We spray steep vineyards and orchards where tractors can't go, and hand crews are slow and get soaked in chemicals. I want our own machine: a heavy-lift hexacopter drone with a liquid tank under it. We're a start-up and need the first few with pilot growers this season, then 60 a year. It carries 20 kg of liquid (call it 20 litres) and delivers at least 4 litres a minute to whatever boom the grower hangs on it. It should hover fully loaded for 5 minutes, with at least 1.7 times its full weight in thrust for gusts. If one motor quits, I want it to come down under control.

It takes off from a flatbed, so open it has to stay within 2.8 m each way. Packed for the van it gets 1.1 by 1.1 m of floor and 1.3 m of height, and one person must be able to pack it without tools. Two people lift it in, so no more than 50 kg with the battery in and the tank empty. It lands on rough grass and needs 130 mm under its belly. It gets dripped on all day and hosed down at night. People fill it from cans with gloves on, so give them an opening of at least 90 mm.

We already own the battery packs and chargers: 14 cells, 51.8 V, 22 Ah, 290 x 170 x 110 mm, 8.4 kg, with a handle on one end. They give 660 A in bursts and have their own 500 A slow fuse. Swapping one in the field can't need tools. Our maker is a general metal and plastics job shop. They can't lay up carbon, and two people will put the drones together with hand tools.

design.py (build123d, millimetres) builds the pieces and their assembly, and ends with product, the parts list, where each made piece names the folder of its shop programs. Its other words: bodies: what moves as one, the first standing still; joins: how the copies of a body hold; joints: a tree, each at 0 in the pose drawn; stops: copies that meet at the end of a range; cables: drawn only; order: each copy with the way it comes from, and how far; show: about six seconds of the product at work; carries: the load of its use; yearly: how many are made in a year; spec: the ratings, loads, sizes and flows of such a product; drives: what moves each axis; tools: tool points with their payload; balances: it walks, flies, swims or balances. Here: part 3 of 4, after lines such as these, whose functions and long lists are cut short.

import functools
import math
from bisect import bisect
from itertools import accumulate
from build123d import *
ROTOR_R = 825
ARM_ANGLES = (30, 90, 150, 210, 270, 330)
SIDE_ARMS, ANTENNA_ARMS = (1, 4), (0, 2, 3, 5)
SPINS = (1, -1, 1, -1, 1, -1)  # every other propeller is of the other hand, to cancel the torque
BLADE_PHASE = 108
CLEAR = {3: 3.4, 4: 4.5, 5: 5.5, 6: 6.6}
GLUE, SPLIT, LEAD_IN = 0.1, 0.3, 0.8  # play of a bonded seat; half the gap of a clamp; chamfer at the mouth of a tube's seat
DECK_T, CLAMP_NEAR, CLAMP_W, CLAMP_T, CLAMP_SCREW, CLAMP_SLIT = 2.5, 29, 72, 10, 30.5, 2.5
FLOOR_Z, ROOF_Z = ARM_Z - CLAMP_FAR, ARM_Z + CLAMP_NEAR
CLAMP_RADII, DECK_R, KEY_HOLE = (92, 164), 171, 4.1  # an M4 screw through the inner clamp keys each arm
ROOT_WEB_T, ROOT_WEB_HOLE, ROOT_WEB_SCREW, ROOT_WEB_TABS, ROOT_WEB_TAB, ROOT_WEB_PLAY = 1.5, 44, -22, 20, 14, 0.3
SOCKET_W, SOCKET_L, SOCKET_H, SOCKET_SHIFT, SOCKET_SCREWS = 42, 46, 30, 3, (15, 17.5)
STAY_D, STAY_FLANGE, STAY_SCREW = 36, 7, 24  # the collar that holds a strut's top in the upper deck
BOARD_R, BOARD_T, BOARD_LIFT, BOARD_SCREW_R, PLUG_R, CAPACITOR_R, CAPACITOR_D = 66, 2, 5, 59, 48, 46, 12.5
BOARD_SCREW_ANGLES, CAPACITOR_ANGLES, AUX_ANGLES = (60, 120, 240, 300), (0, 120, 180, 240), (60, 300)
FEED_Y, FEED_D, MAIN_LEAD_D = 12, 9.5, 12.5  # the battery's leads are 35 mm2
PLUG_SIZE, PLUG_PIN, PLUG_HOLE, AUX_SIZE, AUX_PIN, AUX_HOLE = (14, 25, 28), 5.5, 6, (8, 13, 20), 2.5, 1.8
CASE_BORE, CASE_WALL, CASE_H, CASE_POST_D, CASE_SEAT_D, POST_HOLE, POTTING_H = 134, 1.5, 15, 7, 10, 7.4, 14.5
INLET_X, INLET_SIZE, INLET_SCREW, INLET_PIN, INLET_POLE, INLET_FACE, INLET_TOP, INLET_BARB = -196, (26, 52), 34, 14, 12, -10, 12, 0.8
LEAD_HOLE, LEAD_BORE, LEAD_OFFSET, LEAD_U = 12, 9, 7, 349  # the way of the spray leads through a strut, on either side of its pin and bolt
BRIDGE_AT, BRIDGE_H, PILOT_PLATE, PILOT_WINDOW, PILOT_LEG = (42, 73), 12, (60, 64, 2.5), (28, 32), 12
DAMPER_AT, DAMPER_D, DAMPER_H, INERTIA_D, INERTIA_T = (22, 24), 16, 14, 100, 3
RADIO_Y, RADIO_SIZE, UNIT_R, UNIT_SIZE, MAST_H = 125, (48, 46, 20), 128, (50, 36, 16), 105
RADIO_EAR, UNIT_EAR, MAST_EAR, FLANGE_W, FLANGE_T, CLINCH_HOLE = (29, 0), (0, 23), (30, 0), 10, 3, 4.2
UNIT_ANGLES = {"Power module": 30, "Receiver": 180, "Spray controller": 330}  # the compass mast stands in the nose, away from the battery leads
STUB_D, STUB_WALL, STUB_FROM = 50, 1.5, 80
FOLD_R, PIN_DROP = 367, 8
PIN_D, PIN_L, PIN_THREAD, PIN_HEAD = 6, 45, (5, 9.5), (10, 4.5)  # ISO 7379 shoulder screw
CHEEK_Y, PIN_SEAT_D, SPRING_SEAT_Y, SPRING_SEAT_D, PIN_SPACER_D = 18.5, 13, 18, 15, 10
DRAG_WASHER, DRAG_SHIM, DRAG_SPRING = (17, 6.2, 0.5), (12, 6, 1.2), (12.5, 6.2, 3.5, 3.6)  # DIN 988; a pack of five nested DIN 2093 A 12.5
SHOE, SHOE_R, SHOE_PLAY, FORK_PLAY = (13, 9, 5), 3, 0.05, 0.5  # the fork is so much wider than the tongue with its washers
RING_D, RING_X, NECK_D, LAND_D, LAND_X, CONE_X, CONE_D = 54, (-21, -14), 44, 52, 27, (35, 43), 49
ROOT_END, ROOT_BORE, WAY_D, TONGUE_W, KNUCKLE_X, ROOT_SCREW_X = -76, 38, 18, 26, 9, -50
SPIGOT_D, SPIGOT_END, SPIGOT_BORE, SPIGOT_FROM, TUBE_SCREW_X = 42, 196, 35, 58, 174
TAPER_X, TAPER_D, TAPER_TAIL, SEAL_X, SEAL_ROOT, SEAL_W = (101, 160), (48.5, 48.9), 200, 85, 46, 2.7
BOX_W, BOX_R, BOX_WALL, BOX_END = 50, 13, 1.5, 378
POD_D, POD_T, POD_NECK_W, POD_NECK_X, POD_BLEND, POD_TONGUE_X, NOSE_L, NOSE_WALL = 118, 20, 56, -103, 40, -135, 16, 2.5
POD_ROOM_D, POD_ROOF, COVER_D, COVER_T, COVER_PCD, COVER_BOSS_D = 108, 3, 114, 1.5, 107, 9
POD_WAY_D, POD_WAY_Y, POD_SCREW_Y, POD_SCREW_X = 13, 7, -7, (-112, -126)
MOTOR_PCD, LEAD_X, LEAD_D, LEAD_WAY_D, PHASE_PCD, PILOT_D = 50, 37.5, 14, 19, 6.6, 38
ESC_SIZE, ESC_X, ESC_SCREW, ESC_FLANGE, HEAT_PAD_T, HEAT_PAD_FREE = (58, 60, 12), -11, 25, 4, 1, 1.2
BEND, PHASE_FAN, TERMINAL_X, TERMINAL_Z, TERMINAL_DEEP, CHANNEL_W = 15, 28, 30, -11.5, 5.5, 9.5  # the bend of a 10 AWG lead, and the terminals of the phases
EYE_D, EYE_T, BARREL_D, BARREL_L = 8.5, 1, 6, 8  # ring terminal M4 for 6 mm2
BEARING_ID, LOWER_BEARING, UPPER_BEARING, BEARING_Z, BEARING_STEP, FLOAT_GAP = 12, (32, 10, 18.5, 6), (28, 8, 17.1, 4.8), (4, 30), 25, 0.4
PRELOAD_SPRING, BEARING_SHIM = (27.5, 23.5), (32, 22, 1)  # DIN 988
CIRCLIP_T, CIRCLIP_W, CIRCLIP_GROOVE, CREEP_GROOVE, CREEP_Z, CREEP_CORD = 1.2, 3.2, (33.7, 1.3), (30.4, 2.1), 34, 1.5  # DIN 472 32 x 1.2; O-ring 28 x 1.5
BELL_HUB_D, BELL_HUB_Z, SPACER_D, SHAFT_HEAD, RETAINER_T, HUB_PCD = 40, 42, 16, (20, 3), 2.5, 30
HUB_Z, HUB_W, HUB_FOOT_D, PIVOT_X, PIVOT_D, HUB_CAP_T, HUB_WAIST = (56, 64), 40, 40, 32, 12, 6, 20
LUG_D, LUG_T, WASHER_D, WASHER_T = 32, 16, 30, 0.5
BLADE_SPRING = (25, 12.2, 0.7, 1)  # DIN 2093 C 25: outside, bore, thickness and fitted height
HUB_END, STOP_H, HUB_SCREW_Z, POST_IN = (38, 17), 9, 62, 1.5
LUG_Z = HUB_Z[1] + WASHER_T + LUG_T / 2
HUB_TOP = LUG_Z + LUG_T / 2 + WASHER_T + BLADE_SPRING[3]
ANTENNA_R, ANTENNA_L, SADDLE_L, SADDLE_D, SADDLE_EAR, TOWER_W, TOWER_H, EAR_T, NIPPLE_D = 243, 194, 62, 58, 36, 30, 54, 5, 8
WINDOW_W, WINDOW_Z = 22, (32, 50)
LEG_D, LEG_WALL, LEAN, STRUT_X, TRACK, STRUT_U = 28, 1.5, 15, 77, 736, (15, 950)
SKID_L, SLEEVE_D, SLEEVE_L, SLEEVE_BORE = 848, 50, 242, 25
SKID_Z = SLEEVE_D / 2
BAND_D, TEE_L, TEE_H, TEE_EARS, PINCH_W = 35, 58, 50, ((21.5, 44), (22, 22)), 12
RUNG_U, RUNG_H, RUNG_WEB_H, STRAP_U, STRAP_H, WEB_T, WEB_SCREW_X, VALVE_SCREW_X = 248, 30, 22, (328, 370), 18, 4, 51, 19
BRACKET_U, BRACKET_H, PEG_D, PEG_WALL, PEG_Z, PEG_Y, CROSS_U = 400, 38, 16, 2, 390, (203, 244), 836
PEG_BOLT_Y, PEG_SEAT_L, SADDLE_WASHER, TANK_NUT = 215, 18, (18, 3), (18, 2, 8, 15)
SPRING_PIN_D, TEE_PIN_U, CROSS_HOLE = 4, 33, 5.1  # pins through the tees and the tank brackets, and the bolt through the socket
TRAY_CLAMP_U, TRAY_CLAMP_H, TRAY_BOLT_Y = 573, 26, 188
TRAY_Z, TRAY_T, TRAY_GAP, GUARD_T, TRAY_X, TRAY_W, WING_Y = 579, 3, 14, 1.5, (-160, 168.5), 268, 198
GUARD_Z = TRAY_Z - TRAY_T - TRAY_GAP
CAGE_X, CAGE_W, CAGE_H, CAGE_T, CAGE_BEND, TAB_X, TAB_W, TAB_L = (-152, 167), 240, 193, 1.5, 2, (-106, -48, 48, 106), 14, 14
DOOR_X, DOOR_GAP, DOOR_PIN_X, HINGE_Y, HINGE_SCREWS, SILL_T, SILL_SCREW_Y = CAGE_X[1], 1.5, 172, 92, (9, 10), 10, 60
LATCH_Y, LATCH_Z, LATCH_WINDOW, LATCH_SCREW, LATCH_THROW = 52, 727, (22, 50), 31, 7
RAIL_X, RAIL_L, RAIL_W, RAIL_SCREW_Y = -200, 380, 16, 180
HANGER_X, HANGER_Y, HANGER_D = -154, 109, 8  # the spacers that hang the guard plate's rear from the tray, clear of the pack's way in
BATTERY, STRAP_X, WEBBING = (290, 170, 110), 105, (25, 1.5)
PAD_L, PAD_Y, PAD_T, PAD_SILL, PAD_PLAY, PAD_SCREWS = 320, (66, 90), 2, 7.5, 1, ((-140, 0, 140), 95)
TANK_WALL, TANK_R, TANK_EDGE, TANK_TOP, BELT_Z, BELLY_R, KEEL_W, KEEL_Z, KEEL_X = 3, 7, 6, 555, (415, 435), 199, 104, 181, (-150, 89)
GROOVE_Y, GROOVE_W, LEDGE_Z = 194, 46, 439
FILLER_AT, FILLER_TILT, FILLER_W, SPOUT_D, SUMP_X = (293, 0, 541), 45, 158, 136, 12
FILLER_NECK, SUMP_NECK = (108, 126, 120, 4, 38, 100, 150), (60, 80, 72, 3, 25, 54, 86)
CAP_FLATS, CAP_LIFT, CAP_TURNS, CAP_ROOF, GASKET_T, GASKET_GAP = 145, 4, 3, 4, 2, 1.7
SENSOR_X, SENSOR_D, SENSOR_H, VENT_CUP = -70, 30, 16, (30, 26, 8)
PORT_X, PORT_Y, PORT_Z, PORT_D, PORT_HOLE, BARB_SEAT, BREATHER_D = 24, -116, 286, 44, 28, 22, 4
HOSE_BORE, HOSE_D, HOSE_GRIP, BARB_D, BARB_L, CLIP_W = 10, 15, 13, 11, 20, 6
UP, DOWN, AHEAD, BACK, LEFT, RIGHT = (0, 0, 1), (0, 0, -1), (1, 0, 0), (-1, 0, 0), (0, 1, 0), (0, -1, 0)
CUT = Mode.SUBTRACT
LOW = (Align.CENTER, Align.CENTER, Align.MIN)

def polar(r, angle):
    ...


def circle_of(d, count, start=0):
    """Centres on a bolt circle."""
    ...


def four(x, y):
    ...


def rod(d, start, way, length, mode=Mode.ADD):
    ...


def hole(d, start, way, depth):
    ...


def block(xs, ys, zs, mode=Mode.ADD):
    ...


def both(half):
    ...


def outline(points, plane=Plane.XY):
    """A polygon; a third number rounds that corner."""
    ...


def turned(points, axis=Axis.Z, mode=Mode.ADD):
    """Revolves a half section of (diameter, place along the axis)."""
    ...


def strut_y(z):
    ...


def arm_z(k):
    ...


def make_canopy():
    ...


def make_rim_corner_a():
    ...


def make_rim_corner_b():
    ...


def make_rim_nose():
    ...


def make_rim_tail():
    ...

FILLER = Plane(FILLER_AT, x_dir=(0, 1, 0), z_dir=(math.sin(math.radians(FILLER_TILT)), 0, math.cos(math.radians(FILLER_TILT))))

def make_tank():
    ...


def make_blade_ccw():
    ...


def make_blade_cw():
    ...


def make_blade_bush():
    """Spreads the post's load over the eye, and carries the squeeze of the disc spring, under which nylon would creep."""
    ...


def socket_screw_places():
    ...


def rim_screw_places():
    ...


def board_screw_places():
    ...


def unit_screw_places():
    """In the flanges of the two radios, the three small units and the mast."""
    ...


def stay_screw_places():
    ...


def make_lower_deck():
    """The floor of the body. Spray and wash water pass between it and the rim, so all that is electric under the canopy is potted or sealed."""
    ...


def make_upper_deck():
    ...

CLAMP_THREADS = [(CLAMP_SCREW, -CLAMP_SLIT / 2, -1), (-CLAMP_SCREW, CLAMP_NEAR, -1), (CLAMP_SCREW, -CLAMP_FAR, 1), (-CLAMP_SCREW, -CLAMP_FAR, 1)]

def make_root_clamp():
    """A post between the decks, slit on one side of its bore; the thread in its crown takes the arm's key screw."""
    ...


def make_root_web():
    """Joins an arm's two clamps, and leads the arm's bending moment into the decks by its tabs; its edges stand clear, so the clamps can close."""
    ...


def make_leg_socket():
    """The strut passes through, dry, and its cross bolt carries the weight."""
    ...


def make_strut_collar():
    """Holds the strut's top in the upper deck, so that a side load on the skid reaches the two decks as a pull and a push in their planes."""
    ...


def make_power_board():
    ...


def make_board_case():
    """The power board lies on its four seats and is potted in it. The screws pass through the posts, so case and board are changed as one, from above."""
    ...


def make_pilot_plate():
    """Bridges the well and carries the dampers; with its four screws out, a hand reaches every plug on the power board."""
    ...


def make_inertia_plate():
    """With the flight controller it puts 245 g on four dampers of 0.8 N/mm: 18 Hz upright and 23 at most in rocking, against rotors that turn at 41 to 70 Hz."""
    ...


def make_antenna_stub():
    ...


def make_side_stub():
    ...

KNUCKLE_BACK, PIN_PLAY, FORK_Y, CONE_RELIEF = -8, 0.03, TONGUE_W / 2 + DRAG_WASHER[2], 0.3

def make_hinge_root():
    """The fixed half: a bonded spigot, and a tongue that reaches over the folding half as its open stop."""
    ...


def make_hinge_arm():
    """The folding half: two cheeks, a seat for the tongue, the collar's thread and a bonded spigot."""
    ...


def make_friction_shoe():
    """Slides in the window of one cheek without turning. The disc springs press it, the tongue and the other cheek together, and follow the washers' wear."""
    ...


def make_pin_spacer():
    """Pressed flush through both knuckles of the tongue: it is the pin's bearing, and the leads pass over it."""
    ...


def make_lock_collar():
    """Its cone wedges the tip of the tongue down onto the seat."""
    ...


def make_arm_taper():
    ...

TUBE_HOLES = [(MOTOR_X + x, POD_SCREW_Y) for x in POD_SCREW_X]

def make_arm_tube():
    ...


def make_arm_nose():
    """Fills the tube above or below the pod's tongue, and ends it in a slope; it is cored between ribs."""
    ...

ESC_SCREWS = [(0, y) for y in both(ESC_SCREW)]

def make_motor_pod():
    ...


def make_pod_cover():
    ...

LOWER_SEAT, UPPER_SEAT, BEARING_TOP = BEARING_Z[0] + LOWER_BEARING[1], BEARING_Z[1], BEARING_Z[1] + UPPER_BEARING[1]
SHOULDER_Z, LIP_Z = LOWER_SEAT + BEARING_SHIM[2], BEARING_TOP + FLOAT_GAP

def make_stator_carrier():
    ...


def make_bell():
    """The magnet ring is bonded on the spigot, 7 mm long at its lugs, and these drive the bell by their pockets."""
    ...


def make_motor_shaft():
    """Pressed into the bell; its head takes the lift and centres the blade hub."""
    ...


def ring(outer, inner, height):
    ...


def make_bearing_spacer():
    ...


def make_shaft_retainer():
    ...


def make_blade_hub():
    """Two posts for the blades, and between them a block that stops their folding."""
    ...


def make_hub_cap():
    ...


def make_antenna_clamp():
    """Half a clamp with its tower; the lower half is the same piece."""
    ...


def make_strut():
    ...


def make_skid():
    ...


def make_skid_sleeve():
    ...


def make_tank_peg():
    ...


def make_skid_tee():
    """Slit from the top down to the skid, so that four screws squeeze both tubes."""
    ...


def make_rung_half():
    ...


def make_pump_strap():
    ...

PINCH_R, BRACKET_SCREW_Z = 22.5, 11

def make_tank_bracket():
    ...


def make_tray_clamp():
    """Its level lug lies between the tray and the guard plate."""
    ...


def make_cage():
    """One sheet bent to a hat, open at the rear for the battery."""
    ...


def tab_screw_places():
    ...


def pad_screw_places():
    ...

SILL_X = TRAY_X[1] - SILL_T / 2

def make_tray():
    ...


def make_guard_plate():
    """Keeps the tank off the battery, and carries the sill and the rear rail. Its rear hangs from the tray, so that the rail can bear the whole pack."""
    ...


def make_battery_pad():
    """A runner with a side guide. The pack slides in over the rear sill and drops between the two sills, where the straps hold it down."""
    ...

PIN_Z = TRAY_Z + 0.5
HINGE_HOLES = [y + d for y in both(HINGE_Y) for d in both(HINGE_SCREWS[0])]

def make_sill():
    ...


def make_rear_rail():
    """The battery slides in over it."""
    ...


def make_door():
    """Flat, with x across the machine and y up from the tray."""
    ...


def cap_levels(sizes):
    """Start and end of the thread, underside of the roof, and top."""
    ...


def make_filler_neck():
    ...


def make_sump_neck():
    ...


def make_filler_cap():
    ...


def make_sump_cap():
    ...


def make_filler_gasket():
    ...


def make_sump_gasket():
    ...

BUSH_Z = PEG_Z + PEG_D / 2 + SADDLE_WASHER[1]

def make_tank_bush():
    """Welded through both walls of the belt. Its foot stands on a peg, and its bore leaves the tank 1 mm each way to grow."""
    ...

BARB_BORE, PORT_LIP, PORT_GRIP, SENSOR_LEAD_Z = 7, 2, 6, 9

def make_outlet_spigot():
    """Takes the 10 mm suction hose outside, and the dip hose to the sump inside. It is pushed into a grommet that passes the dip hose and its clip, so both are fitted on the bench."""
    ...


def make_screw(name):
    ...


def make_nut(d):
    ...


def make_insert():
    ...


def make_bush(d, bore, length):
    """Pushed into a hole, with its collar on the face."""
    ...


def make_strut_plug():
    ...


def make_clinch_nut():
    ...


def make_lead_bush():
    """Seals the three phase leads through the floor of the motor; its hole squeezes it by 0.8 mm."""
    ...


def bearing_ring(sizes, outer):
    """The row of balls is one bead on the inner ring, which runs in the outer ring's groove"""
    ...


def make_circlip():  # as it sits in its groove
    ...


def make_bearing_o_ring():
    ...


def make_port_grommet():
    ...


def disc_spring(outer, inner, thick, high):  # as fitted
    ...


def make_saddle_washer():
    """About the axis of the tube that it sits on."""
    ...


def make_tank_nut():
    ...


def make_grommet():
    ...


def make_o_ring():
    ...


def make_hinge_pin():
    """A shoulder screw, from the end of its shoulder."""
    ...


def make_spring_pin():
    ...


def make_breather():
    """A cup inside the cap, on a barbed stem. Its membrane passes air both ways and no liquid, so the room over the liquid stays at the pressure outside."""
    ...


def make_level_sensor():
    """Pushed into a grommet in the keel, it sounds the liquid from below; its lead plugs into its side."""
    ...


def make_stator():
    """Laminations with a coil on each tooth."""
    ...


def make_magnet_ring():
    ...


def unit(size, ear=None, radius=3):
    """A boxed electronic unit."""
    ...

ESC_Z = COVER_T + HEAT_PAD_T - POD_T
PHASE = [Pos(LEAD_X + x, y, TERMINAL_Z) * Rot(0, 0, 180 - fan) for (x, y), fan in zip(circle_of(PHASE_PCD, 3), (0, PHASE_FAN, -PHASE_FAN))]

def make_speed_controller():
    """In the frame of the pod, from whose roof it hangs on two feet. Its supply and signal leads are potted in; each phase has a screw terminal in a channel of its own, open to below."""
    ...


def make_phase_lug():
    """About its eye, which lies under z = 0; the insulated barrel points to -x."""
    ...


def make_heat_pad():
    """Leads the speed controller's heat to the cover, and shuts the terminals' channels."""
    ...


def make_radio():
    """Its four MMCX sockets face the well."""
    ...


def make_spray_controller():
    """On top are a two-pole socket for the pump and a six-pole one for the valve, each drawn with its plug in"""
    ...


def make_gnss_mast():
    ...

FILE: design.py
def make_damper():
    """A thin-walled ball between two steel ends."""
    end, waist = DAMPER_H - 2, DAMPER_H / 2
    with BuildPart() as damper:
        with BuildSketch(Plane.XZ):
            with BuildLine():
                Polyline((5, end), (5, DAMPER_H), (1.5, DAMPER_H), (1.5, DAMPER_H - 6), (0, DAMPER_H - 6), (0, -8), (1.5, -8), (1.5, 0), (5, 0), (5, 2))
                ThreePointArc((5, 2), (DAMPER_D / 2, waist), (5, end))
            make_face()
        revolve(axis=Axis.Z)
    return damper.part


def make_bridge_post():
    with BuildPart() as post:
        with BuildSketch():
            RegularPolygon(2.75, 6, major_radius=False)
        extrude(amount=BRIDGE_H)
        rod(3, (0, 0, 0), DOWN, 8)
        hole(3, (0, 0, BRIDGE_H), DOWN, 7)
    return post.part


def make_potting():
    """Fills the case under and over the board; only the sealed sockets, the leads and the tops of the capacitors stand out of it."""
    top = BOARD_LIFT + BOARD_T
    plugs = [Rot(0, 0, a) * Pos(PLUG_R, 0, top) * plug for plug, angles in ((make_arm_plug(), ARM_ANGLES), (make_auxiliary_plug(), AUX_ANGLES)) for a in angles]
    with BuildPart() as potting:
        rod(CASE_BORE, (0, 0, CASE_WALL), UP, POTTING_H - CASE_WALL)
        add(plugs, mode=CUT)
        for x, y in board_screw_places():
            hole(CASE_SEAT_D, (x, y, 0), UP, BOARD_LIFT)
            hole(CASE_POST_D, (x, y, 0), UP, CASE_H)
        hole(2 * BOARD_R, (0, 0, BOARD_LIFT), UP, BOARD_T)
        for a in CAPACITOR_ANGLES:
            hole(CAPACITOR_D, (*polar(CAPACITOR_R, a), top), UP, CASE_H)
        for y in both(FEED_Y):
            hole(MAIN_LEAD_D, (0, y, top), UP, CASE_H)
    return potting.part

def make_antenna():
    with BuildPart() as whip:
        turned([(0, -10), (8, -10), (8, 0), (13, 0), (13, 8), (14.5, 8), (14.5, 32), (17, 32), (17, 56), (16, 57), (17, 58), (17, 64), (15.5, 65), (14, ANTENNA_L - 6), (11, ANTENNA_L - 2), (5, ANTENNA_L), (0, ANTENNA_L)])
    return whip.part


def make_battery_socket():
    """The aircraft's half, dead when unplugged, has the pins; two ledges take the plug's latches, and the board's leads are screwed into its sealed terminals."""
    with BuildPart() as socket:
        with BuildSketch(Plane.XY.offset(INLET_FACE)):
            RectangleRounded(*INLET_SIZE, 3)
        extrude(amount=INLET_TOP - INLET_FACE)
        with BuildSketch():
            RectangleRounded(INLET_SIZE[0] + 4, 2 * INLET_SCREW + 10, 4)
        extrude(amount=6)
        block(both(5), both(INLET_SIZE[1] / 2 + INLET_BARB), (INLET_FACE, INLET_FACE + 3))
        for side in (1, -1):
            hole(3, (0, side * INLET_SCREW, 0), (0, 0, 1), 6)
            rod(INLET_PIN, (0, side * INLET_POLE, INLET_FACE), DOWN, 13)
            hole(MAIN_LEAD_D, (0, side * INLET_POLE, INLET_TOP), DOWN, INLET_TOP)
    return socket.part


def make_battery_plug():
    """The pack's half, always live, has its contacts sunk; its two latches are lifted to pull it."""
    y = INLET_SIZE[1] / 2
    latch = [(y - 1, -26), (y + 2.4, -26), (y + 2.4, 6.5), (y + 1.2, 6.5), (y + 0.1, 4), (y + 0.1, 3.1), (y + 0.9, 3.1), (y + 0.9, -22), (y - 1, -22)]
    with BuildPart() as plug:
        with BuildSketch():
            RectangleRounded(*INLET_SIZE, 3)
        extrude(amount=-26)
        for side in both(1):
            hole(INLET_PIN, (0, side * INLET_POLE, 0), DOWN, 14)
            extrude(outline([(side * a, z) for a, z in latch[::side]], Plane.YZ), 4, both=True)
    return plug.part


def make_arm_plug():  # a mated pair, keyed by its bevelled end
    x, y = PLUG_SIZE[0] / 2, PLUG_SIZE[1] / 2
    with BuildPart() as plug:
        extrude(outline([(-x, -y), (x, -y), (x, y - 3), (x - 3, y), (3 - x, y), (-x, y - 3)]), PLUG_SIZE[2], (0, 0, 1))
    return plug.part


def make_auxiliary_plug():  # a mated pair
    return unit(AUX_SIZE, radius=1.5)


def make_battery():
    with BuildPart() as pack:
        Box(*BATTERY, align=LOW)
        fillet(pack.edges().filter_by(Axis.Z), 8)
        rear = -BATTERY[0] / 2
        extrude(outline([(rear, 55), (rear - 38, 55, 12), (rear - 38, -55, 12), (rear, -55)], Plane.XY.offset(30)), 14, UP)  # the handle
        block((rear - 27, rear), both(44), (30, 44), CUT)
    return pack.part


def make_battery_strap():
    (wide, t), y, low = WEBBING, BATTERY[1] / 2, -TRAY_T - PAD_T
    with BuildPart() as strap:
        extrude(outline([(-y - t, low - t, t), (y + t, low - t, t), (y + t, BATTERY[2] + t, t), (-y - t, BATTERY[2] + t, t)], Plane.YZ), wide / 2, both=True)
        block(both(wide), both(y), (low, BATTERY[2]), CUT)
        block(both(wide / 2 + 3), both(18), (BATTERY[2], BATTERY[2] + 10))
    return strap.part


def hinge_leaf(moving):
    """One leaf of a butt hinge, about its pin."""
    side, back = (1 if moving else -1), DOOR_X + CAGE_T - DOOR_PIN_X
    with BuildPart() as leaf:
        block((back, back + 2), both(15), (side * 3.6, side * 16))
        for y0, y1 in [(-5.8, 5.8)] if moving else [(-15, -6), (6, 15)]:
            rod(6.4, (0, y0, 0), (0, 1, 0), y1 - y0)
            block((back, back + 2), (y0, y1), (0, side * 4))
        rod(3.1 if moving else 3, (0, -15, 0), (0, 1, 0), 30, CUT if moving else Mode.ADD)
        for y in both(HINGE_SCREWS[0]):
            hole(CLEAR[3], (back, y, side * HINGE_SCREWS[1]), (1, 0, 0), 2)
    return leaf.part


def make_latch_case():
    with BuildPart() as case:
        block((-11, 0), both(14), both(LATCH_SCREW + 5))
        block((-6, 0), both(10), both(24), CUT)
        block((-9.6, -5.9), both(5.1), (-14 - LATCH_THROW, 40), CUT)
        for z in both(LATCH_SCREW):
            hole(3, (0, 0, z), (-1, 0, 0), 5.2)
    return case.part


def make_latch_bolt():
    """Its bevel begins below the edge of the cage's roof, so the door shuts with a push."""
    with BuildPart() as bolt:
        extrude(outline([(-9.5, -14), (-6, -14), (-6, 46.5), (-6.4, 46.5), (-9.5, 41.5)], Plane.XZ), 5, both=True)
        extrude(outline([(y, z + 11, 4.9) for y, z in four(5, 13)], Plane.YZ.offset(-6)), 7, (1, 0, 0))
    return bolt.part


PUMP_U, STRAINER_AT, INLET_DROP, INLET_REACH, INLET_WAY, PUSH_IN = sum(STRAP_U) / 2, (36, -34), 50, 38, Vector(polar(1, 225)), 12
BAR_FACE, PUMP_FOOT, VALVE_BASE = SPLIT + WEB_T, 27, 13
PUMP_SCREWS = four(VALVE_SCREW_X, (STRAP_U[1] - STRAP_U[0]) / 2)


def make_pump():
    """Diaphragm pump with its strainer bowl, in the frame of a leg, from its feet."""
    with BuildPart() as pump:
        block(both(PUMP_FOOT), (-14, 0), both(30))
        rod(50, (-61, STRAINER_AT[1], 0), (1, 0, 0), 74)
        extrude(outline([(STRAINER_AT[1] + y, z, 12) for y, z in four(26, 36)], Plane.YZ.offset(12)), 49, (1, 0, 0))
        bowl = outline([(0, -30), (22, -30), (22, -60), (6, -76), (0, -76)], Plane.XZ)
        add(Pos(*STRAINER_AT) * Solid.revolve(bowl, 360, Axis.Z))
        rod(BARB_D, (*STRAINER_AT, -INLET_DROP), INLET_WAY, INLET_REACH)
        hole(BARB_BORE, (*STRAINER_AT, -INLET_DROP), INLET_WAY, INLET_REACH)
        hole(HOSE_BORE, (0, 0, 0), RIGHT, PUSH_IN)  # O-ring port for a 10 mm tube
        hole(BARB_BORE, (0, 0, 0), RIGHT, PUSH_IN + 6)
        for x, z in PUMP_SCREWS:
            hole(4, (x, 0, z), (0, -1, 0), 10)
    return pump.part


def make_flow_valve():
    """Twin solenoid valve with a flowmeter, and two outlets for a spray boom."""
    with BuildPart() as valve:
        for z in both(PUMP_SCREWS[0][1]):
            extrude(outline([(x, z + b, 4.9) for x, b in four(VALVE_SCREW_X + 6, 5)], Plane.XZ), 3, (0, 1, 0))
        block(both(VALVE_BASE), (0, 8), both(27))
        block(both(7.5), (0, PUSH_IN + 4), both(8))
        block(both(14.5), (0, 20), (20, 30))
        for x in both(7.5):
            rod(14, (x, 13, -22), (0, 0, 1), 44)
            rod(8, (x, 13, -36), (0, 0, 1), 16)
            hole(5, (x, 13, -36), (0, 0, 1), 14)
        hole(HOSE_BORE, (0, 0, 0), LEFT, PUSH_IN)  # O-ring port; the tube is trapped between pump and valve
        for x, z in PUMP_SCREWS:
            hole(CLEAR[4], (x, 0, z), (0, 1, 0), 3)
    return valve.part


def hose(path):
    with BuildPart() as piece:
        with BuildSketch(Plane(path @ 0, z_dir=path % 0)):
            Circle(HOSE_D / 2)
            Circle(HOSE_BORE / 2, mode=CUT)
        sweep(path=path)
    return piece.part


def make_suction_hose():
    """From the tank's spigot to the pump's strainer."""
    end, onward = PUMP_INLET.position, Plane(PUMP_INLET).z_dir
    start = Vector(PORT_X, PORT_Y - BARB_L, PORT_Z)
    with BuildLine() as path:
        Line(start + Vector(LEFT) * HOSE_GRIP, start)
        Spline(start, end, tangents=(RIGHT, onward))
        Line(end, end + onward * HOSE_GRIP)
    return hose(path.wire())


def make_dip_hose():
    """From the spigot, inside the tank, to the bottom of the sump."""
    start, end = Vector(PORT_X, PORT_Y + BARB_L + PORT_GRIP, PORT_Z), Vector(SUMP_X, 0, KEEL_Z + 10)
    with BuildLine() as path:
        Line(start + Vector(RIGHT) * HOSE_GRIP, start)
        Spline(start, end, tangents=(LEFT, DOWN))
        Line(end, end + Vector(DOWN) * SUMP_NECK[4])
    return hose(path.wire())


def make_hose_clip():
    with BuildPart() as clip:
        with BuildSketch():
            Circle(HOSE_D / 2 + 0.4)
            with Locations((HOSE_D / 2 + 1, 0)):
                RectangleRounded(4, 6, 1)
            Circle(HOSE_D / 2 - 0.2, mode=CUT)
        extrude(amount=CLIP_W / 2, both=True)
    return clip.part


# ================================================================ places
SIX, FLIP = range(6), Rot(180, 0, 0)


def at(point, way=UP):
    """A screw, nut or round piece with its axis that way."""
    return Plane(point, z_dir=way).location


ARM = [Rot(0, 0, angle) * Pos(0, 0, arm_z(k)) for k, angle in enumerate(ARM_ANGLES)]
FOLD = [a * Pos(FOLD_R, 0, 0) for a in ARM]
MOTOR = [a * Pos(ROTOR_R, 0, POD_T / 2) for a in ARM]
ROTOR = [m * Rot(0, 0, BLADE_PHASE) for m in MOTOR]
PIVOT = [r * Rot(0, 0, turn) * Pos(PIVOT_X, 0, 0) for r in ROTOR for turn in (0, 180)]
PIN = [f * at((0, 0, -PIN_DROP), LEFT) for f in FOLD]  # z along the hinge pin, toward its head
SHOE_AT = [f * Plane((0, -FORK_Y, -PIN_DROP), x_dir=AHEAD, z_dir=RIGHT).location for f in FOLD]  # z along it too, toward its nut
SPRING_MIDDLE = SHOE[2] + DRAG_SHIM[2] + DRAG_SPRING[3]
CLAMP = [a * (FLIP if k in SIDE_ARMS else Pos()) * Plane((r, 0, 0), x_dir=LEFT, z_dir=AHEAD).location for k, a in enumerate(ARM) for r in CLAMP_RADII]
ROOT_WEB = [a * (FLIP if k in SIDE_ARMS else Pos()) * Plane((sum(CLAMP_RADII) / 2, y, 0), x_dir=AHEAD, z_dir=RIGHT).location for k, a in enumerate(ARM) for y in both((CLAMP_W + ROOT_WEB_T) / 2)]
WHIP = [ARM[k] * Pos(ANTENNA_R, 0, 0) * turn for k in ANTENNA_ARMS for turn in (Pos(), FLIP)]
LEG = [Rot(0, 0, turn) * Pos(0, TRACK / 2, SKID_Z) * Rot(LEAN, 0, 0) for turn in (180, 0)]  # right, left; y outward, z up the struts
STRUT = [leg * Pos(x, 0, 0) for leg in LEG for x in both(STRUT_X)]
STRUT_TUBE = [s * Rot(0, 0, 180 * (i // 2)) for i, s in enumerate(STRUT)]  # x aft, where the hole for the leads is
LEAD_PORT = [s * at((LEG_D / 2, 0, LEAD_U), AHEAD) for s in STRUT_TUBE]  # the right front and the left rear strut carry leads
LEVEL = [Rot(0, 0, turn) * Pos(x, 0, 0) for turn in (180, 0) for x in both(STRUT_X)]
BAR = [*[leg * Pos(0, 0, RUNG_U) for leg in LEG], *[LEG[0] * Pos(0, 0, u) for u in STRAP_U]]
PUMP = LEG[0] * Pos(0, 0, PUMP_U)
SUMP, OUTLET = at((SUMP_X, 0, KEEL_Z), DOWN), at((PORT_X, PORT_Y, PORT_Z), RIGHT)
SENSOR = Plane((SENSOR_X, 0, KEEL_Z), x_dir=LEFT, z_dir=DOWN).location
PUMP_INLET = PUMP * Pos(STRAINER_AT[0], STRAINER_AT[1] - BAR_FACE, -INLET_DROP) * at(INLET_WAY * INLET_REACH, -INLET_WAY)
CLIP_IN = BARB_L - HOSE_GRIP + CLIP_W / 2 + 1
CLIPS = [OUTLET * Pos(0, 0, -CLIP_IN - PORT_GRIP), OUTLET * Pos(0, 0, CLIP_IN), PUMP_INLET * Pos(0, 0, HOSE_GRIP / 2)]
TOP_Z, BOARD_Z = ROOF_Z + DECK_T, FLOOR_Z + BOARD_LIFT
BRIDGE_Z, DAMPER_Z = TOP_Z + BRIDGE_H, TOP_Z + BRIDGE_H + PILOT_PLATE[2]
PLUG_Z, PILOT_Z, PILOT_SIZE = BOARD_Z + BOARD_T, DAMPER_Z + DAMPER_H + INERTIA_T, (54, 40, 16)
RADIO = [Rot(0, 0, turn) * Pos(0, RADIO_Y, TOP_Z) for turn in (0, 180)]  # left, right
UNIT = {name: Rot(0, 0, a) * Pos(UNIT_R, 0, TOP_Z) for name, a in UNIT_ANGLES.items()}
PEG_BOLT = [p * Pos(0, PEG_BOLT_Y, 0) for p in LEVEL]
TEE_SCREWS = [s * Pos(a, 0, z) for s in STRUT for x, z in TEE_EARS for a in both(x)]
BRACKET_SCREWS = [s * Pos(0, PINCH_R, BRACKET_U + z) for s in STRUT for z in both(BRACKET_SCREW_Z)]
TRAY_PINCH = [s * Pos(PINCH_R, 0, TRAY_CLAMP_U) for s in STRUT]
EAR_SCREWS = [ARM[k] * Pos(ANTENNA_R, y, 0) for k in ANTENNA_ARMS for y in both(SADDLE_EAR)]
HINGE_FACE = DOOR_X + CAGE_T + 2

if __name__ == "__main__":
    screw, nut = functools.cache(make_screw), functools.cache(make_nut)
    root_clamp, root_web, leg_socket, antenna_stub, side_stub = make_root_clamp(), make_root_web(), make_leg_socket(), make_antenna_stub(), make_side_stub()
    hinge_root, hinge_arm, hinge_pin, lock_collar, o_ring = make_hinge_root(), make_hinge_arm(), make_hinge_pin(), make_lock_collar(), make_o_ring()
    arm_taper, arm_tube, arm_nose, motor_pod, pod_cover = make_arm_taper(), make_arm_tube(), make_arm_nose(), make_motor_pod(), make_pod_cover()
    carrier, stator, magnet_ring, bell, shaft = make_stator_carrier(), make_stator(), make_magnet_ring(), make_bell(), make_motor_shaft()
    outer_ring, inner_ring, locating_outer, locating_inner = (bearing_ring(sizes, outer) for sizes in (UPPER_BEARING, LOWER_BEARING) for outer in (True, False))
    bearing_shim, circlip, bearing_o_ring, phase_lug, heat_pad = ring(*BEARING_SHIM), make_circlip(), make_bearing_o_ring(), make_phase_lug(), make_heat_pad()
    spacer, retainer, esc, preload_spring = make_bearing_spacer(), make_shaft_retainer(), make_speed_controller(), ring(*PRELOAD_SPRING, UPPER_SEAT - SHOULDER_Z)
    blade_hub, hub_cap, washer, blade_spring = make_blade_hub(), make_hub_cap(), ring(WASHER_D, PIVOT_D + 0.2, WASHER_T), disc_spring(*BLADE_SPRING)
    drag_washer, drag_spring, pin_spacer, pin_washer = ring(*DRAG_WASHER), disc_spring(*DRAG_SPRING), make_pin_spacer(), ring(10, 5.3, 1)
    shoe, drag_shim, strut_bush, strut_plug, port_grommet = make_friction_shoe(), ring(*DRAG_SHIM), make_bush(LEAD_HOLE, LEAD_BORE, 4), make_strut_plug(), make_port_grommet()
    blade_ccw, blade_cw, blade_bush, antenna_clamp, antenna = make_blade_ccw(), make_blade_cw(), make_blade_bush(), make_antenna_clamp(), make_antenna()
    corner_a, corner_b, insert = make_rim_corner_a(), make_rim_corner_b(), make_insert()
    strut, skid, sleeve, tee, rung, pump_strap = make_strut(), make_skid(), make_skid_sleeve(), make_skid_tee(), make_rung_half(), make_pump_strap()
    bracket, spring_pin, peg, tray_clamp, battery_strap = make_tank_bracket(), make_spring_pin(), make_tank_peg(), make_tray_clamp(), make_battery_strap()
    battery_pad, hose_clip, lead_bush, strut_collar = make_battery_pad(), make_hose_clip(), make_lead_bush(), make_strut_collar()
    tank_bush, tank_nut, saddle_washer, way_bush = make_tank_bush(), make_tank_nut(), make_saddle_washer(), make_bush(POD_WAY_D, POD_WAY_D - 1.4, 4)
    fixed_leaf, door_leaf, latch_case, latch_bolt = hinge_leaf(False), hinge_leaf(True), make_latch_case(), make_latch_bolt()
    arm_plug, aux_plug, damper, bridge_post, clinch_nut = make_arm_plug(), make_auxiliary_plug(), make_damper(), make_bridge_post(), make_clinch_nut()
    radio, small_unit, hanger_spacer = make_radio(), unit(UNIT_SIZE, UNIT_EAR), ring(HANGER_D, 3.2, TRAY_GAP)

    assembly = Compound(children=[
        Pos(0, 0, FLOOR_Z - DECK_T) * make_lower_deck(),  # Lower deck-1
        Pos(0, 0, ROOF_Z) * make_upper_deck(),  # Upper deck-1
        Pos(0, 0, ROOF_Z) * make_grommet(),  # Grommet-1
        *[c * root_clamp for c in CLAMP],  # Root clamp
        *[c * at((CLAMP_SCREW, CLAMP_NEAR + DECK_T, 0), LEFT) * screw("ISO7380 M4x40") for c in CLAMP],  # Clamp screw
        *[c * at((x, y - way * DECK_T, 0), (0, -way, 0)) * screw("ISO7380 M4x10") for c in CLAMP for x, y, way in CLAMP_THREADS[1:]],  # Deck screw
        *[c * at((0, CLAMP_NEAR + DECK_T, 0), LEFT) * screw("ISO7380 M4x10") for c in CLAMP[::2]],  # Key screw
        *[w * root_web for w in ROOT_WEB],  # Root web
        *[c * at((side * (CLAMP_W / 2 + ROOT_WEB_T), ROOT_WEB_SCREW, 0), (side, 0, 0)) * screw("ISO7380 M5x10") for c in CLAMP for side in both(1)],  # Web screw
        *[p * Pos(0, strut_y(FLOOR_Z), FLOOR_Z) * leg_socket for p in LEVEL],  # Leg socket
        *[at((x, y, FLOOR_Z - DECK_T), DOWN) * screw("ISO7380 M4x10") for x, y in socket_screw_places()],  # Socket screw
        *[p * Pos(0, strut_y(TOP_Z), TOP_Z) * strut_collar for p in LEVEL],  # Strut collar
        *[Pos(x, y, TOP_Z + STAY_FLANGE) * screw("ISO4762 M3x16") for x, y in stay_screw_places()],  # Collar screw
        *[at((x, y, ROOF_Z), DOWN) * nut(3) for x, y in stay_screw_places()],  # Collar nut
        Pos(0, 0, FLOOR_Z) * make_board_case(),  # Board case-1
        Pos(0, 0, BOARD_Z) * make_power_board(),  # Power board-1
        Pos(0, 0, FLOOR_Z) * make_potting(),  # Potting-1
        *[Pos(x, y, FLOOR_Z + CASE_H) * screw("ISO4762 M3x20") for x, y in board_screw_places()],  # Board screw
        *[at((x, y, FLOOR_Z - DECK_T), DOWN) * clinch_nut for x, y in board_screw_places()],  # Board nut
        *[Rot(0, 0, a) * Pos(PLUG_R, 0, PLUG_Z) * arm_plug for a in ARM_ANGLES],  # Arm plug
        *[Rot(0, 0, a) * Pos(PLUG_R, 0, PLUG_Z) * aux_plug for a in AUX_ANGLES],  # Auxiliary plug
        Pos(INLET_X, 0, FLOOR_Z) * make_battery_socket(),  # Battery socket-1
        *[at((INLET_X, y, FLOOR_Z - DECK_T), DOWN) * screw("ISO7380 M3x8") for y in both(INLET_SCREW)],  # Inlet screw
        Pos(INLET_X, 0, FLOOR_Z + INLET_FACE) * make_battery_plug(),  # Battery plug-1
        *[Pos(x, y, TOP_Z) * bridge_post for x, y in four(*BRIDGE_AT)],  # Bridge post
        *[at((x, y, ROOF_Z), DOWN) * nut(3) for x, y in four(*BRIDGE_AT)],  # Post nut
        Pos(0, 0, BRIDGE_Z) * make_pilot_plate(),  # Pilot plate-1
        *[Pos(x, y, DAMPER_Z) * screw("ISO7380 M3x8") for x, y in four(*BRIDGE_AT)],  # Bridge screw
        *[Pos(x, y, DAMPER_Z) * damper for x, y in four(*DAMPER_AT)],  # Damper
        *[at((x, y, BRIDGE_Z), DOWN) * nut(3) for x, y in four(*DAMPER_AT)],  # Damper nut
        Pos(0, 0, DAMPER_Z + DAMPER_H) * make_inertia_plate(),  # Inertia plate-1
        *[Pos(x, y, PILOT_Z) * screw("ISO7380 M3x8") for x, y in four(*DAMPER_AT)],  # Damper screw
        Pos(0, 0, PILOT_Z) * unit(PILOT_SIZE),  # Flight controller-1
        *[r * radio for r in RADIO],  # Radio
        UNIT["Power module"] * small_unit,  # Power module-1
        UNIT["Receiver"] * small_unit,  # Receiver-1
        UNIT["Spray controller"] * make_spray_controller(),  # Spray controller-1
        Pos(UNIT_R, 0, TOP_Z) * make_gnss_mast(),  # Satellite receiver-1
        *[Pos(x, y, TOP_Z + FLANGE_T) * screw("ISO7380 M3x8") for x, y in unit_screw_places()],  # Unit screw
        *[at((x, y, ROOF_Z), DOWN) * clinch_nut for x, y in unit_screw_places()],  # Unit nut
        make_canopy(),  # Canopy-1
        make_rim_nose(),  # Rim nose-1
        make_rim_tail(),  # Rim tail-1
        *[Rot(0, 0, turn) * corner_a for turn in (0, 180)],  # Rim corner A
        *[Rot(0, 0, turn) * corner_b for turn in (0, 180)],  # Rim corner B
        *[at((x, y, FLOOR_Z), DOWN) * insert for x, y in rim_screw_places()],  # Rim insert
        *[at((x, y, FLOOR_Z - DECK_T), DOWN) * screw("ISO4762 M4x8") for x, y in rim_screw_places()],  # Rim screw

        *[FOLD[k] * antenna_stub for k in ANTENNA_ARMS],  # Antenna stub
        *[FOLD[k] * side_stub for k in SIDE_ARMS],  # Side stub
        *[f * hinge_root for f in FOLD],  # Hinge root
        *[f * at((ROOT_SCREW_X, 0, -STUB_D / 2), DOWN) * screw("ISO7380 M4x6") for f in FOLD],  # Stub screw
        *[p * Pos(0, 0, CHEEK_Y - PIN_L) * hinge_pin for p in PIN],  # Hinge pin
        *[p * Pos(0, 0, -TONGUE_W / 2) * pin_spacer for p in PIN],  # Pin spacer
        *[p * turn * Pos(0, 0, TONGUE_W / 2) * drag_washer for p in PIN for turn in (Pos(), FLIP)],  # Friction washer
        *[s * shoe for s in SHOE_AT],  # Friction shoe
        *[s * Pos(0, 0, SHOE[2]) * drag_shim for s in SHOE_AT],  # Spring shim
        *[s * Pos(0, 0, SPRING_MIDDLE) * turn * drag_spring for s in SHOE_AT for turn in (FLIP, Pos())],  # Hinge spring
        *[s * Pos(0, 0, SPRING_MIDDLE + DRAG_SPRING[3]) * pin_washer for s in SHOE_AT],  # Pin washer
        *[s * Pos(0, 0, SPRING_MIDDLE + DRAG_SPRING[3] + 1) * nut(5) for s in SHOE_AT],  # Pin nut
        *[f * hinge_arm for f in FOLD],  # Hinge arm
        *[f * Pos(CONE_X[0], 0, 0) * lock_collar for f in FOLD],  # Lock collar
        *[f * at((SEAL_X, 0, 0), AHEAD) * o_ring for f in FOLD],  # Collar O-ring
        *[f * arm_taper for f in FOLD],  # Arm taper
        *[f * arm_tube for f in FOLD],  # Arm tube
        *[f * at((TUBE_SCREW_X, 0, -BOX_W / 2), DOWN) * screw("ISO7380 M3x8") for f in FOLD],  # Tube screw
        *[f * turn * arm_nose for f in FOLD for turn in (Pos(), FLIP)],  # Arm nose
        *[m * motor_pod for m in MOTOR],  # Motor pod
        *[f * at((x, y, -BOX_W / 2), DOWN) * screw("ISO7380 M4x25") for f in FOLD for x, y in TUBE_HOLES],  # Pod screw
        *[m * Pos(0, 0, -POD_T) * pod_cover for m in MOTOR],  # Pod cover
        *[m * at((x, y, -POD_T), DOWN) * screw("ISO7380 M3x8") for m in MOTOR for x, y in circle_of(COVER_PCD, 3)],  # Cover screw
        *[m * Pos(ESC_X, 0, COVER_T - POD_T) * heat_pad for m in MOTOR],  # Heat pad
        *[m * esc for m in MOTOR],  # Speed controller
        *[m * at((x, y, ESC_Z + ESC_SIZE[2] - ESC_FLANGE), DOWN) * screw("ISO4762 M3x16") for m in MOTOR for x, y in ESC_SCREWS],  # Controller screw
        *[m * p * Pos(TERMINAL_X, 0, 0) * phase_lug for m in MOTOR for p in PHASE],  # Phase lug
        *[m * p * at((TERMINAL_X, 0, -EYE_T), DOWN) * screw("ISO7380 M4x6") for m in MOTOR for p in PHASE],  # Terminal screw
        *[m * carrier for m in MOTOR],  # Stator carrier
        *[m * at((x, y, -POD_ROOF), DOWN) * screw("ISO7380 M4x12") for m in MOTOR for x, y in circle_of(MOTOR_PCD, 4, 45)],  # Motor screw
        *[m * Pos(LEAD_X, 0, 0) * lead_bush for m in MOTOR],  # Lead bush
        *[m * at((POD_TONGUE_X, POD_WAY_Y, -POD_T / 2), BACK) * way_bush for m in MOTOR],  # Way bush
        *[m * stator for m in MOTOR],  # Stator
        *[m * Pos(0, 0, UPPER_SEAT) * outer_ring for m in MOTOR],  # Bearing outer ring
        *[m * Pos(0, 0, UPPER_SEAT) * inner_ring for m in MOTOR],  # Bearing inner ring
        *[m * Pos(0, 0, CREEP_Z) * bearing_o_ring for m in MOTOR],  # Bearing O-ring
        *[m * Pos(0, 0, BEARING_Z[0]) * locating_outer for m in MOTOR],  # Locating outer ring
        *[m * Pos(0, 0, BEARING_Z[0]) * locating_inner for m in MOTOR],  # Locating inner ring
        *[m * Pos(0, 0, LOWER_SEAT) * bearing_shim for m in MOTOR],  # Bearing shim
        *[m * Pos(0, 0, BEARING_Z[0] - CIRCLIP_T) * circlip for m in MOTOR],  # Circlip
        *[m * Pos(0, 0, SHOULDER_Z) * preload_spring for m in MOTOR],  # Preload spring
        *[r * Pos(0, 0, LOWER_SEAT) * spacer for r in ROTOR],  # Bearing spacer
        *[r * shaft for r in ROTOR],  # Motor shaft
        *[r * Pos(0, 0, BEARING_Z[0] - RETAINER_T) * retainer for r in ROTOR],  # Shaft retainer
        *[r * at((0, 0, BEARING_Z[0] - RETAINER_T), DOWN) * screw("ISO7380 M5x12") for r in ROTOR],  # Retainer screw
        *[r * magnet_ring for r in ROTOR],  # Magnet ring

        *[r * bell for r in ROTOR],  # Bell
        *[r * blade_hub for r in ROTOR],  # Blade hub
        *[r * Pos(x, y, HUB_SCREW_Z) * screw("ISO4762 M4x18") for r in ROTOR for x, y in circle_of(HUB_PCD, 4, 45)],  # Hub screw
        *[p * Pos(0, 0, z) * washer for p in PIVOT for z in (HUB_Z[1], LUG_Z + LUG_T / 2)],  # Blade washer
        *[p * Pos(0, 0, HUB_TOP - BLADE_SPRING[3]) * blade_spring for p in PIVOT],  # Blade spring
        *[p * Pos(0, 0, LUG_Z) * blade_ccw for i, p in enumerate(PIVOT) if SPINS[i // 2] > 0],  # Blade CCW
        *[p * Pos(0, 0, LUG_Z) * blade_cw for i, p in enumerate(PIVOT) if SPINS[i // 2] < 0],  # Blade CW
        *[p * Pos(0, 0, LUG_Z) * blade_bush for p in PIVOT],  # Blade bush
        *[r * Pos(0, 0, HUB_TOP) * hub_cap for r in ROTOR],  # Hub cap
        *[p * Pos(0, 0, HUB_TOP + HUB_CAP_T - POST_IN) * screw("ISO7380 M6x20") for p in PIVOT],  # Blade bolt

        *[w * antenna_clamp for w in WHIP],  # Antenna clamp
        *[w * Pos(0, 0, TOWER_H) * antenna for w in WHIP],  # Antenna
        *[w * Pos(0, 0, WINDOW_Z[1] - 4.2) * nut(8) for w in WHIP],  # Antenna nut
        *[e * Pos(0, 0, EAR_T) * screw("ISO4762 M3x16") for e in EAR_SCREWS],  # Ear screw
        *[e * at((0, 0, -EAR_T), DOWN) * nut(3) for e in EAR_SCREWS],  # Ear nut

        *[s * Pos(0, 0, STRUT_U[0]) * strut for s in STRUT_TUBE],  # Strut
        *[leg * at((x * (STRUT_X + SOCKET_W / 2), 0, CROSS_U), (x, 0, 0)) * screw("ISO7380 M5x45") for leg in LEG for x in both(1)],  # Strut bolt
        *[p * strut_bush for p in LEAD_PORT[::2]],  # Strut bush
        *[p * strut_plug for p in LEAD_PORT[1::2]],  # Strut plug
        *[s * tee for s in STRUT],  # Skid tee
        *[t * at((0, PINCH_W / 2, 0), LEFT) * screw("ISO4762 M3x16") for t in TEE_SCREWS],  # Tee screw
        *[t * at((0, -PINCH_W / 2, 0), RIGHT) * nut(3) for t in TEE_SCREWS],  # Tee nut
        *[leg * at((-SKID_L / 2, 0, 0), AHEAD) * skid for leg in LEG],  # Skid
        *[leg * at((x * (SKID_L / 2 - SLEEVE_L), 0, 0), (x, 0, 0)) * sleeve for leg in LEG for x in both(1)],  # Skid sleeve
        *[b * Rot(0, 0, turn) * rung for b in BAR[:2] for turn in (0, 180)],  # Rung half
        *[b * Rot(0, 0, turn) * pump_strap for b in BAR[2:] for turn in (0, 180)],  # Pump strap
        *[b * at((x, BAR_FACE, 0), LEFT) * screw("ISO7380 M4x14") for b in BAR for x in both(WEB_SCREW_X)],  # Bar screw
        *[b * at((x, -BAR_FACE, 0), RIGHT) * nut(4) for b in BAR for x in both(WEB_SCREW_X)],  # Bar nut
        PUMP * Pos(0, -BAR_FACE, 0) * make_pump(),  # Pump-1
        PUMP * at((0, -BAR_FACE - PUSH_IN, 0), LEFT) * ring(HOSE_BORE + 0.04, BARB_BORE, 2 * (BAR_FACE + PUSH_IN)),  # Delivery hose-1
        PUMP * Pos(0, BAR_FACE, 0) * make_flow_valve(),  # Flow valve-1
        *[PUMP * at((x, BAR_FACE + 3, z), LEFT) * screw("ISO4762 M4x20") for x, z in PUMP_SCREWS],  # Pump screw
        *[s * Pos(0, 0, BRACKET_U) * bracket for s in STRUT],  # Tank bracket
        *[b * at((PINCH_W / 2, 0, 0), AHEAD) * screw("ISO4762 M3x16") for b in BRACKET_SCREWS],  # Bracket screw
        *[b * at((-PINCH_W / 2, 0, 0), BACK) * nut(3) for b in BRACKET_SCREWS],  # Bracket nut
        *[s * place * spring_pin for s in STRUT for place in (at((0, 0, BRACKET_U), AHEAD), at((0, 0, TEE_PIN_U), LEFT))],  # Spring pin
        *[p * Plane((0, PEG_Y[0], PEG_Z), x_dir=AHEAD, z_dir=LEFT).location * peg for p in LEVEL],  # Tank peg
        *[b * Pos(0, 0, PEG_Z) * Rot(0, turn, 0) * saddle_washer for b in PEG_BOLT for turn in (0, 180)],  # Saddle washer
        *[b * at((0, 0, 2 * PEG_Z - BUSH_Z), DOWN) * screw("ISO4762 M6x55") for b in PEG_BOLT],  # Tank bolt
        *[b * Pos(0, 0, LEDGE_Z + 1) * tank_nut for b in PEG_BOLT],  # Tank nut
        *[s * Pos(0, 0, TRAY_CLAMP_U) * tray_clamp for s in STRUT],  # Tray clamp
        *[t * at((0, PINCH_W / 2, 0), LEFT) * screw("ISO4762 M3x16") for t in TRAY_PINCH],  # Pinch screw
        *[t * at((0, -PINCH_W / 2, 0), RIGHT) * nut(3) for t in TRAY_PINCH],  # Pinch nut

        Pos(0, 0, TRAY_Z) * make_tray(),  # Tray-1
        Pos(0, 0, GUARD_Z) * make_guard_plate(),  # Guard plate-1
        *[p * at((0, TRAY_BOLT_Y, GUARD_Z - GUARD_T), DOWN) * screw("ISO7380 M4x25") for p in LEVEL],  # Tray bolt
        *[p * Pos(0, TRAY_BOLT_Y, TRAY_Z) * nut(4) for p in LEVEL],  # Tray nut
        Pos(SILL_X, 0, GUARD_Z) * make_sill(),  # Sill-1
        *[at((SILL_X, y, GUARD_Z - GUARD_T), DOWN) * screw("ISO7380 M3x25") for y in both(SILL_SCREW_Y)],  # Sill screw
        *[Pos(SILL_X, y, TRAY_Z) * nut(3) for y in both(SILL_SCREW_Y)],  # Sill nut
        *[Pos(HANGER_X, y, GUARD_Z) * hanger_spacer for y in both(HANGER_Y)],  # Hanger spacer
        *[at((HANGER_X, y, GUARD_Z - GUARD_T), DOWN) * screw("ISO7380 M3x25") for y in both(HANGER_Y)],  # Hanger screw
        *[Pos(HANGER_X, y, TRAY_Z) * nut(3) for y in both(HANGER_Y)],  # Hanger nut
        Pos(RAIL_X, 0, GUARD_Z) * make_rear_rail(),  # Rear rail-1
        *[at((RAIL_X, y, GUARD_Z - GUARD_T), DOWN) * screw("ISO7380 M4x25") for y in both(RAIL_SCREW_Y)],  # Rail screw
        *[Pos(RAIL_X, y, GUARD_Z + RAIL_W) * nut(4) for y in both(RAIL_SCREW_Y)],  # Rail nut
        Pos(0, 0, TRAY_Z) * make_cage(),  # Cage-1
        *[Pos(x, y, TRAY_Z + CAGE_T) * screw("ISO4762 M3x5") for x, y in tab_screw_places()],  # Cage screw
        Plane((DOOR_X, 0, TRAY_Z), x_dir=LEFT, z_dir=AHEAD).location * make_door(),  # Door-1
        *[Pos(DOOR_PIN_X, y, PIN_Z) * fixed_leaf for y in both(HINGE_Y)],  # Sill leaf
        *[Pos(DOOR_PIN_X, y, PIN_Z) * door_leaf for y in both(HINGE_Y)],  # Door leaf
        *[at((HINGE_FACE, y, PIN_Z - HINGE_SCREWS[1]), AHEAD) * screw("ISO7380 M3x8") for y in HINGE_HOLES],  # Leaf screw
        *[at((HINGE_FACE, y, PIN_Z + HINGE_SCREWS[1]), AHEAD) * screw("ISO7380 M3x8") for y in HINGE_HOLES],  # Door screw
        *[at((DOOR_X, y, PIN_Z + HINGE_SCREWS[1]), BACK) * nut(3) for y in HINGE_HOLES],  # Door nut
        *[Pos(DOOR_X, y, LATCH_Z) * latch_case for y in both(LATCH_Y)],  # Latch case
        *[Pos(DOOR_X, y, LATCH_Z) * latch_bolt for y in both(LATCH_Y)],  # Latch bolt
        *[at((DOOR_X + CAGE_T, y, LATCH_Z + z), AHEAD) * screw("ISO7380 M3x6") for y, z in four(LATCH_Y, LATCH_SCREW)],  # Latch screw
        *[Rot(0, 0, turn) * Pos(0, 0, TRAY_Z) * battery_pad for turn in (0, 180)],  # Battery pad
        *[Pos(x, y, TRAY_Z + PAD_T + 1) * screw("ISO7380 M3x6") for x, y in pad_screw_places()],  # Pad screw
        Pos(0, 0, TRAY_Z + PAD_T) * make_battery(),  # Battery-1
        *[Pos(x, 0, TRAY_Z + PAD_T) * battery_strap for x in both(STRAP_X)],  # Battery strap

        make_tank(),  # Tank-1
        *[b * tank_bush for b in PEG_BOLT],  # Tank bush
        FILLER.location * make_filler_neck(),  # Filler neck-1
        FILLER.location * Pos(0, 0, FILLER_NECK[4] + GASKET_GAP - GASKET_T) * make_filler_gasket(),  # Filler gasket-1
        FILLER.location * make_filler_cap(),  # Filler cap-1
        FILLER.location * Pos(0, 0, cap_levels(FILLER_NECK)[2]) * make_breather(),  # Breather-1
        SUMP * make_sump_neck(),  # Sump neck-1
        SUMP * Pos(0, 0, SUMP_NECK[4] + GASKET_GAP - GASKET_T) * make_sump_gasket(),  # Sump gasket-1
        SUMP * make_sump_cap(),  # Sump cap-1
        *[p * port_grommet for p in (OUTLET, SENSOR)],  # Port grommet
        SENSOR * make_level_sensor(),  # Level sensor-1
        OUTLET * make_outlet_spigot(),  # Outlet spigot-1
        make_suction_hose(),  # Suction hose-1
        make_dip_hose(),  # Dip hose-1
        *[c * hose_clip for c in CLIPS],  # Hose clip
    ])


# ================================================================ product
def point(frame, *p):
    return [round(v, 3) for v in (frame * Pos(*p)).position]


def way(frame, d):
    return [round(v, 5) for v in (frame * Pos(*d)).position - frame.position]


def some(name, k, each=1):
    """The copies of a piece that belong to the k-th arm, strut or side."""
    return [f"{name}-{k * each + i + 1}" for i in range(each)]


def one(name, k):
    return f"{name}-{k + 1}"


def every(name, count):
    return some(name, 0, count)


def stub_of(k):
    return one("Side stub", SIDE_ARMS.index(k)) if k in SIDE_ARMS else one("Antenna stub", ANTENNA_ARMS.index(k))


def blades_of(k):
    return some("Blade CCW" if SPINS[k] > 0 else "Blade CW", k // 2, 2)


def thread(d, pitch, start, end, male=False):
    return {"male": male, "d": d, "pitch": pitch, "from": list(start), "to": list(end)}


def base_threads(places, depth=7):
    return [thread(3, 0.5, (x, y, 0), (x, y, depth)) for x, y in places]


def put(copies, source=None, travel=30, frame=Pos(), **more):
    return {"put": [copies] if isinstance(copies, str) else copies, **({"from": way(frame, source), "travel": travel} if source else {}), **more}


GREY, PALE, DARK, BLACK = "#8c8c8c plastic", "#a4a4a4 plastic", "#5a5a5a plastic", "black plastic"
SILVER, SLATE = "#a0a0a0 anodised aluminium", "#7a7a7a anodised aluminium"
ALU, HARD_ALU = "aluminium 6061-T6", "aluminium 7075-T6"
MADE = {
    "Lower deck": (HARD_ALU, SLATE), "Upper deck": (HARD_ALU, SLATE), "Root clamp": (ALU, SLATE), "Root web": (HARD_ALU, SLATE), "Leg socket": (ALU, SLATE),
    "Power board": ("FR4", "green plastic"), "Pilot plate": (ALU, SLATE), "Canopy": ("ASA", PALE), "Rim nose": ("PA12", PALE), "Rim tail": ("PA12", PALE),
    "Rim corner A": ("PA12", PALE), "Rim corner B": ("PA12", PALE), "Antenna stub": (HARD_ALU, SILVER), "Side stub": (HARD_ALU, SILVER), "Hinge root": (HARD_ALU, SILVER),
    "Hinge arm": (HARD_ALU, SILVER), "Lock collar": (ALU, SLATE), "Arm taper": ("PA6-GF30", PALE), "Arm tube": (ALU, SILVER), "Arm nose": ("PA6-GF30", PALE), "Motor pod": (ALU, SILVER),
    "Pod cover": (ALU, SILVER), "Stator carrier": (ALU, SLATE), "Bearing spacer": ("stainless steel 303", "stainless steel"), "Motor shaft": ("stainless steel 303", "stainless steel"),
    "Shaft retainer": ("stainless steel 304", "stainless steel"), "Bell": (ALU, SLATE), "Blade hub": (HARD_ALU, SILVER), "Hub cap": (HARD_ALU, SLATE),
    "Blade CCW": ("PA6-GF30", GREY), "Blade CW": ("PA6-GF30", GREY), "Antenna clamp": ("PA6-GF30", PALE), "Strut": (HARD_ALU, SILVER), "Skid tee": ("PA12", PALE), "Skid": (HARD_ALU, SILVER),
    "Skid sleeve": ("foam", "#a0a0a0 rubber"), "Rung half": (ALU, SILVER), "Pump strap": (ALU, SLATE), "Tank bracket": ("PA12", PALE), "Tank peg": (ALU, SILVER), "Tray clamp": ("PA12", PALE),
    "Battery pad": ("PA12", DARK), "Tray": (ALU, "#505050 anodised aluminium"), "Guard plate": (ALU, SLATE), "Sill": (ALU, SLATE), "Rear rail": ("acetal (POM)", GREY), "Cage": ("aluminium 5052-H32", "#888888 anodised aluminium"),
    "Door": ("aluminium 5052-H32", "#888888 anodised aluminium"), "Tank": ("HDPE", "#989898 plastic"), "Filler neck": ("HDPE", GREY), "Filler gasket": ("rubber EPDM", "black rubber"), "Filler cap": ("HDPE", GREY),
    "Sump neck": ("HDPE", GREY), "Sump gasket": ("rubber EPDM", "black rubber"), "Sump cap": ("HDPE", GREY), "Outlet spigot": ("HDPE", GREY),
    "Strut collar": ("PA12", PALE), "Board case": ("PA12", PALE), "Pin spacer": ("stainless steel 303", "stainless steel"), "Tank bush": ("HDPE", GREY), "Blade bush": (HARD_ALU, SLATE),
    "Friction shoe": (HARD_ALU, SLATE), "Inertia plate": ("stainless steel 304", "stainless steel")}
STANDARD = {
    "ISO7380 M3x6": ["Latch screw", "Pad screw"], "ISO7380 M3x8": ["Damper screw", "Bridge screw", "Inlet screw", "Unit screw", "Tube screw", "Cover screw", "Leaf screw", "Door screw"],
    "ISO7380 M3x25": ["Sill screw", "Hanger screw"], "ISO7380 M4x6": ["Stub screw", "Terminal screw"], "ISO7380 M4x10": ["Deck screw", "Key screw", "Socket screw"], "ISO7380 M4x12": ["Motor screw"],
    "ISO7380 M4x14": ["Bar screw"], "ISO7380 M4x25": ["Pod screw", "Tray bolt", "Rail screw"], "ISO7380 M4x40": ["Clamp screw"], "ISO7380 M5x10": ["Web screw"], "ISO7380 M5x12": ["Retainer screw"], "ISO7380 M6x20": ["Blade bolt"],
    "ISO4762 M3x5": ["Cage screw"], "ISO4762 M3x16": ["Controller screw", "Collar screw", "Ear screw", "Tee screw", "Bracket screw", "Pinch screw"], "ISO4762 M3x20": ["Board screw"], "ISO4762 M4x8": ["Rim screw"], "ISO4762 M4x18": ["Hub screw"], "ISO4762 M4x20": ["Pump screw"],
    "ISO4762 M6x55": ["Tank bolt"], "ISO7380 M5x45": ["Strut bolt"], "ISO10511 M3x0.5": ["Post nut", "Collar nut", "Damper nut", "Ear nut", "Tee nut", "Bracket nut", "Pinch nut", "Sill nut", "Hanger nut", "Door nut"],
    "ISO10511 M4x0.7": ["Bar nut", "Tray nut", "Rail nut"], "ISO10511 M5x0.8": ["Pin nut"], "ISO7089 M5": ["Pin washer"], "ISO4035 M8x0.75": ["Antenna nut"], "INSERT M4x6": ["Rim insert"], "ORING 45x2": ["Collar O-ring"],
    "ORING 28x1.5": ["Bearing O-ring"], "CLINCH M3": ["Board nut", "Unit nut"]}
MOTOR_KIT, HINGE, LATCH = "frameless outrunner motor 9516, 36 slots, 42 poles, 110 rpm/V, 52 V, 58 A rated, 105 A peak", "stainless butt hinge 30 x 32", "spring slide latch, 7 mm throw"
BEARING, LOCATING, STAINLESS = "sealed ball bearing 6001-2RS C3", "sealed ball bearing 6201-2RS C3", ("stainless steel 304", "stainless steel")
UNITS = {
    "Stator": (MOTOR_KIT, "copper", "copper", 490, []), "Magnet ring": (MOTOR_KIT, "steel", "nickel", 175, []),
    "Bearing outer ring": (BEARING, "bearing steel 100Cr6", "steel", 14, []), "Bearing inner ring": (BEARING, "bearing steel 100Cr6", "steel", 7, []),
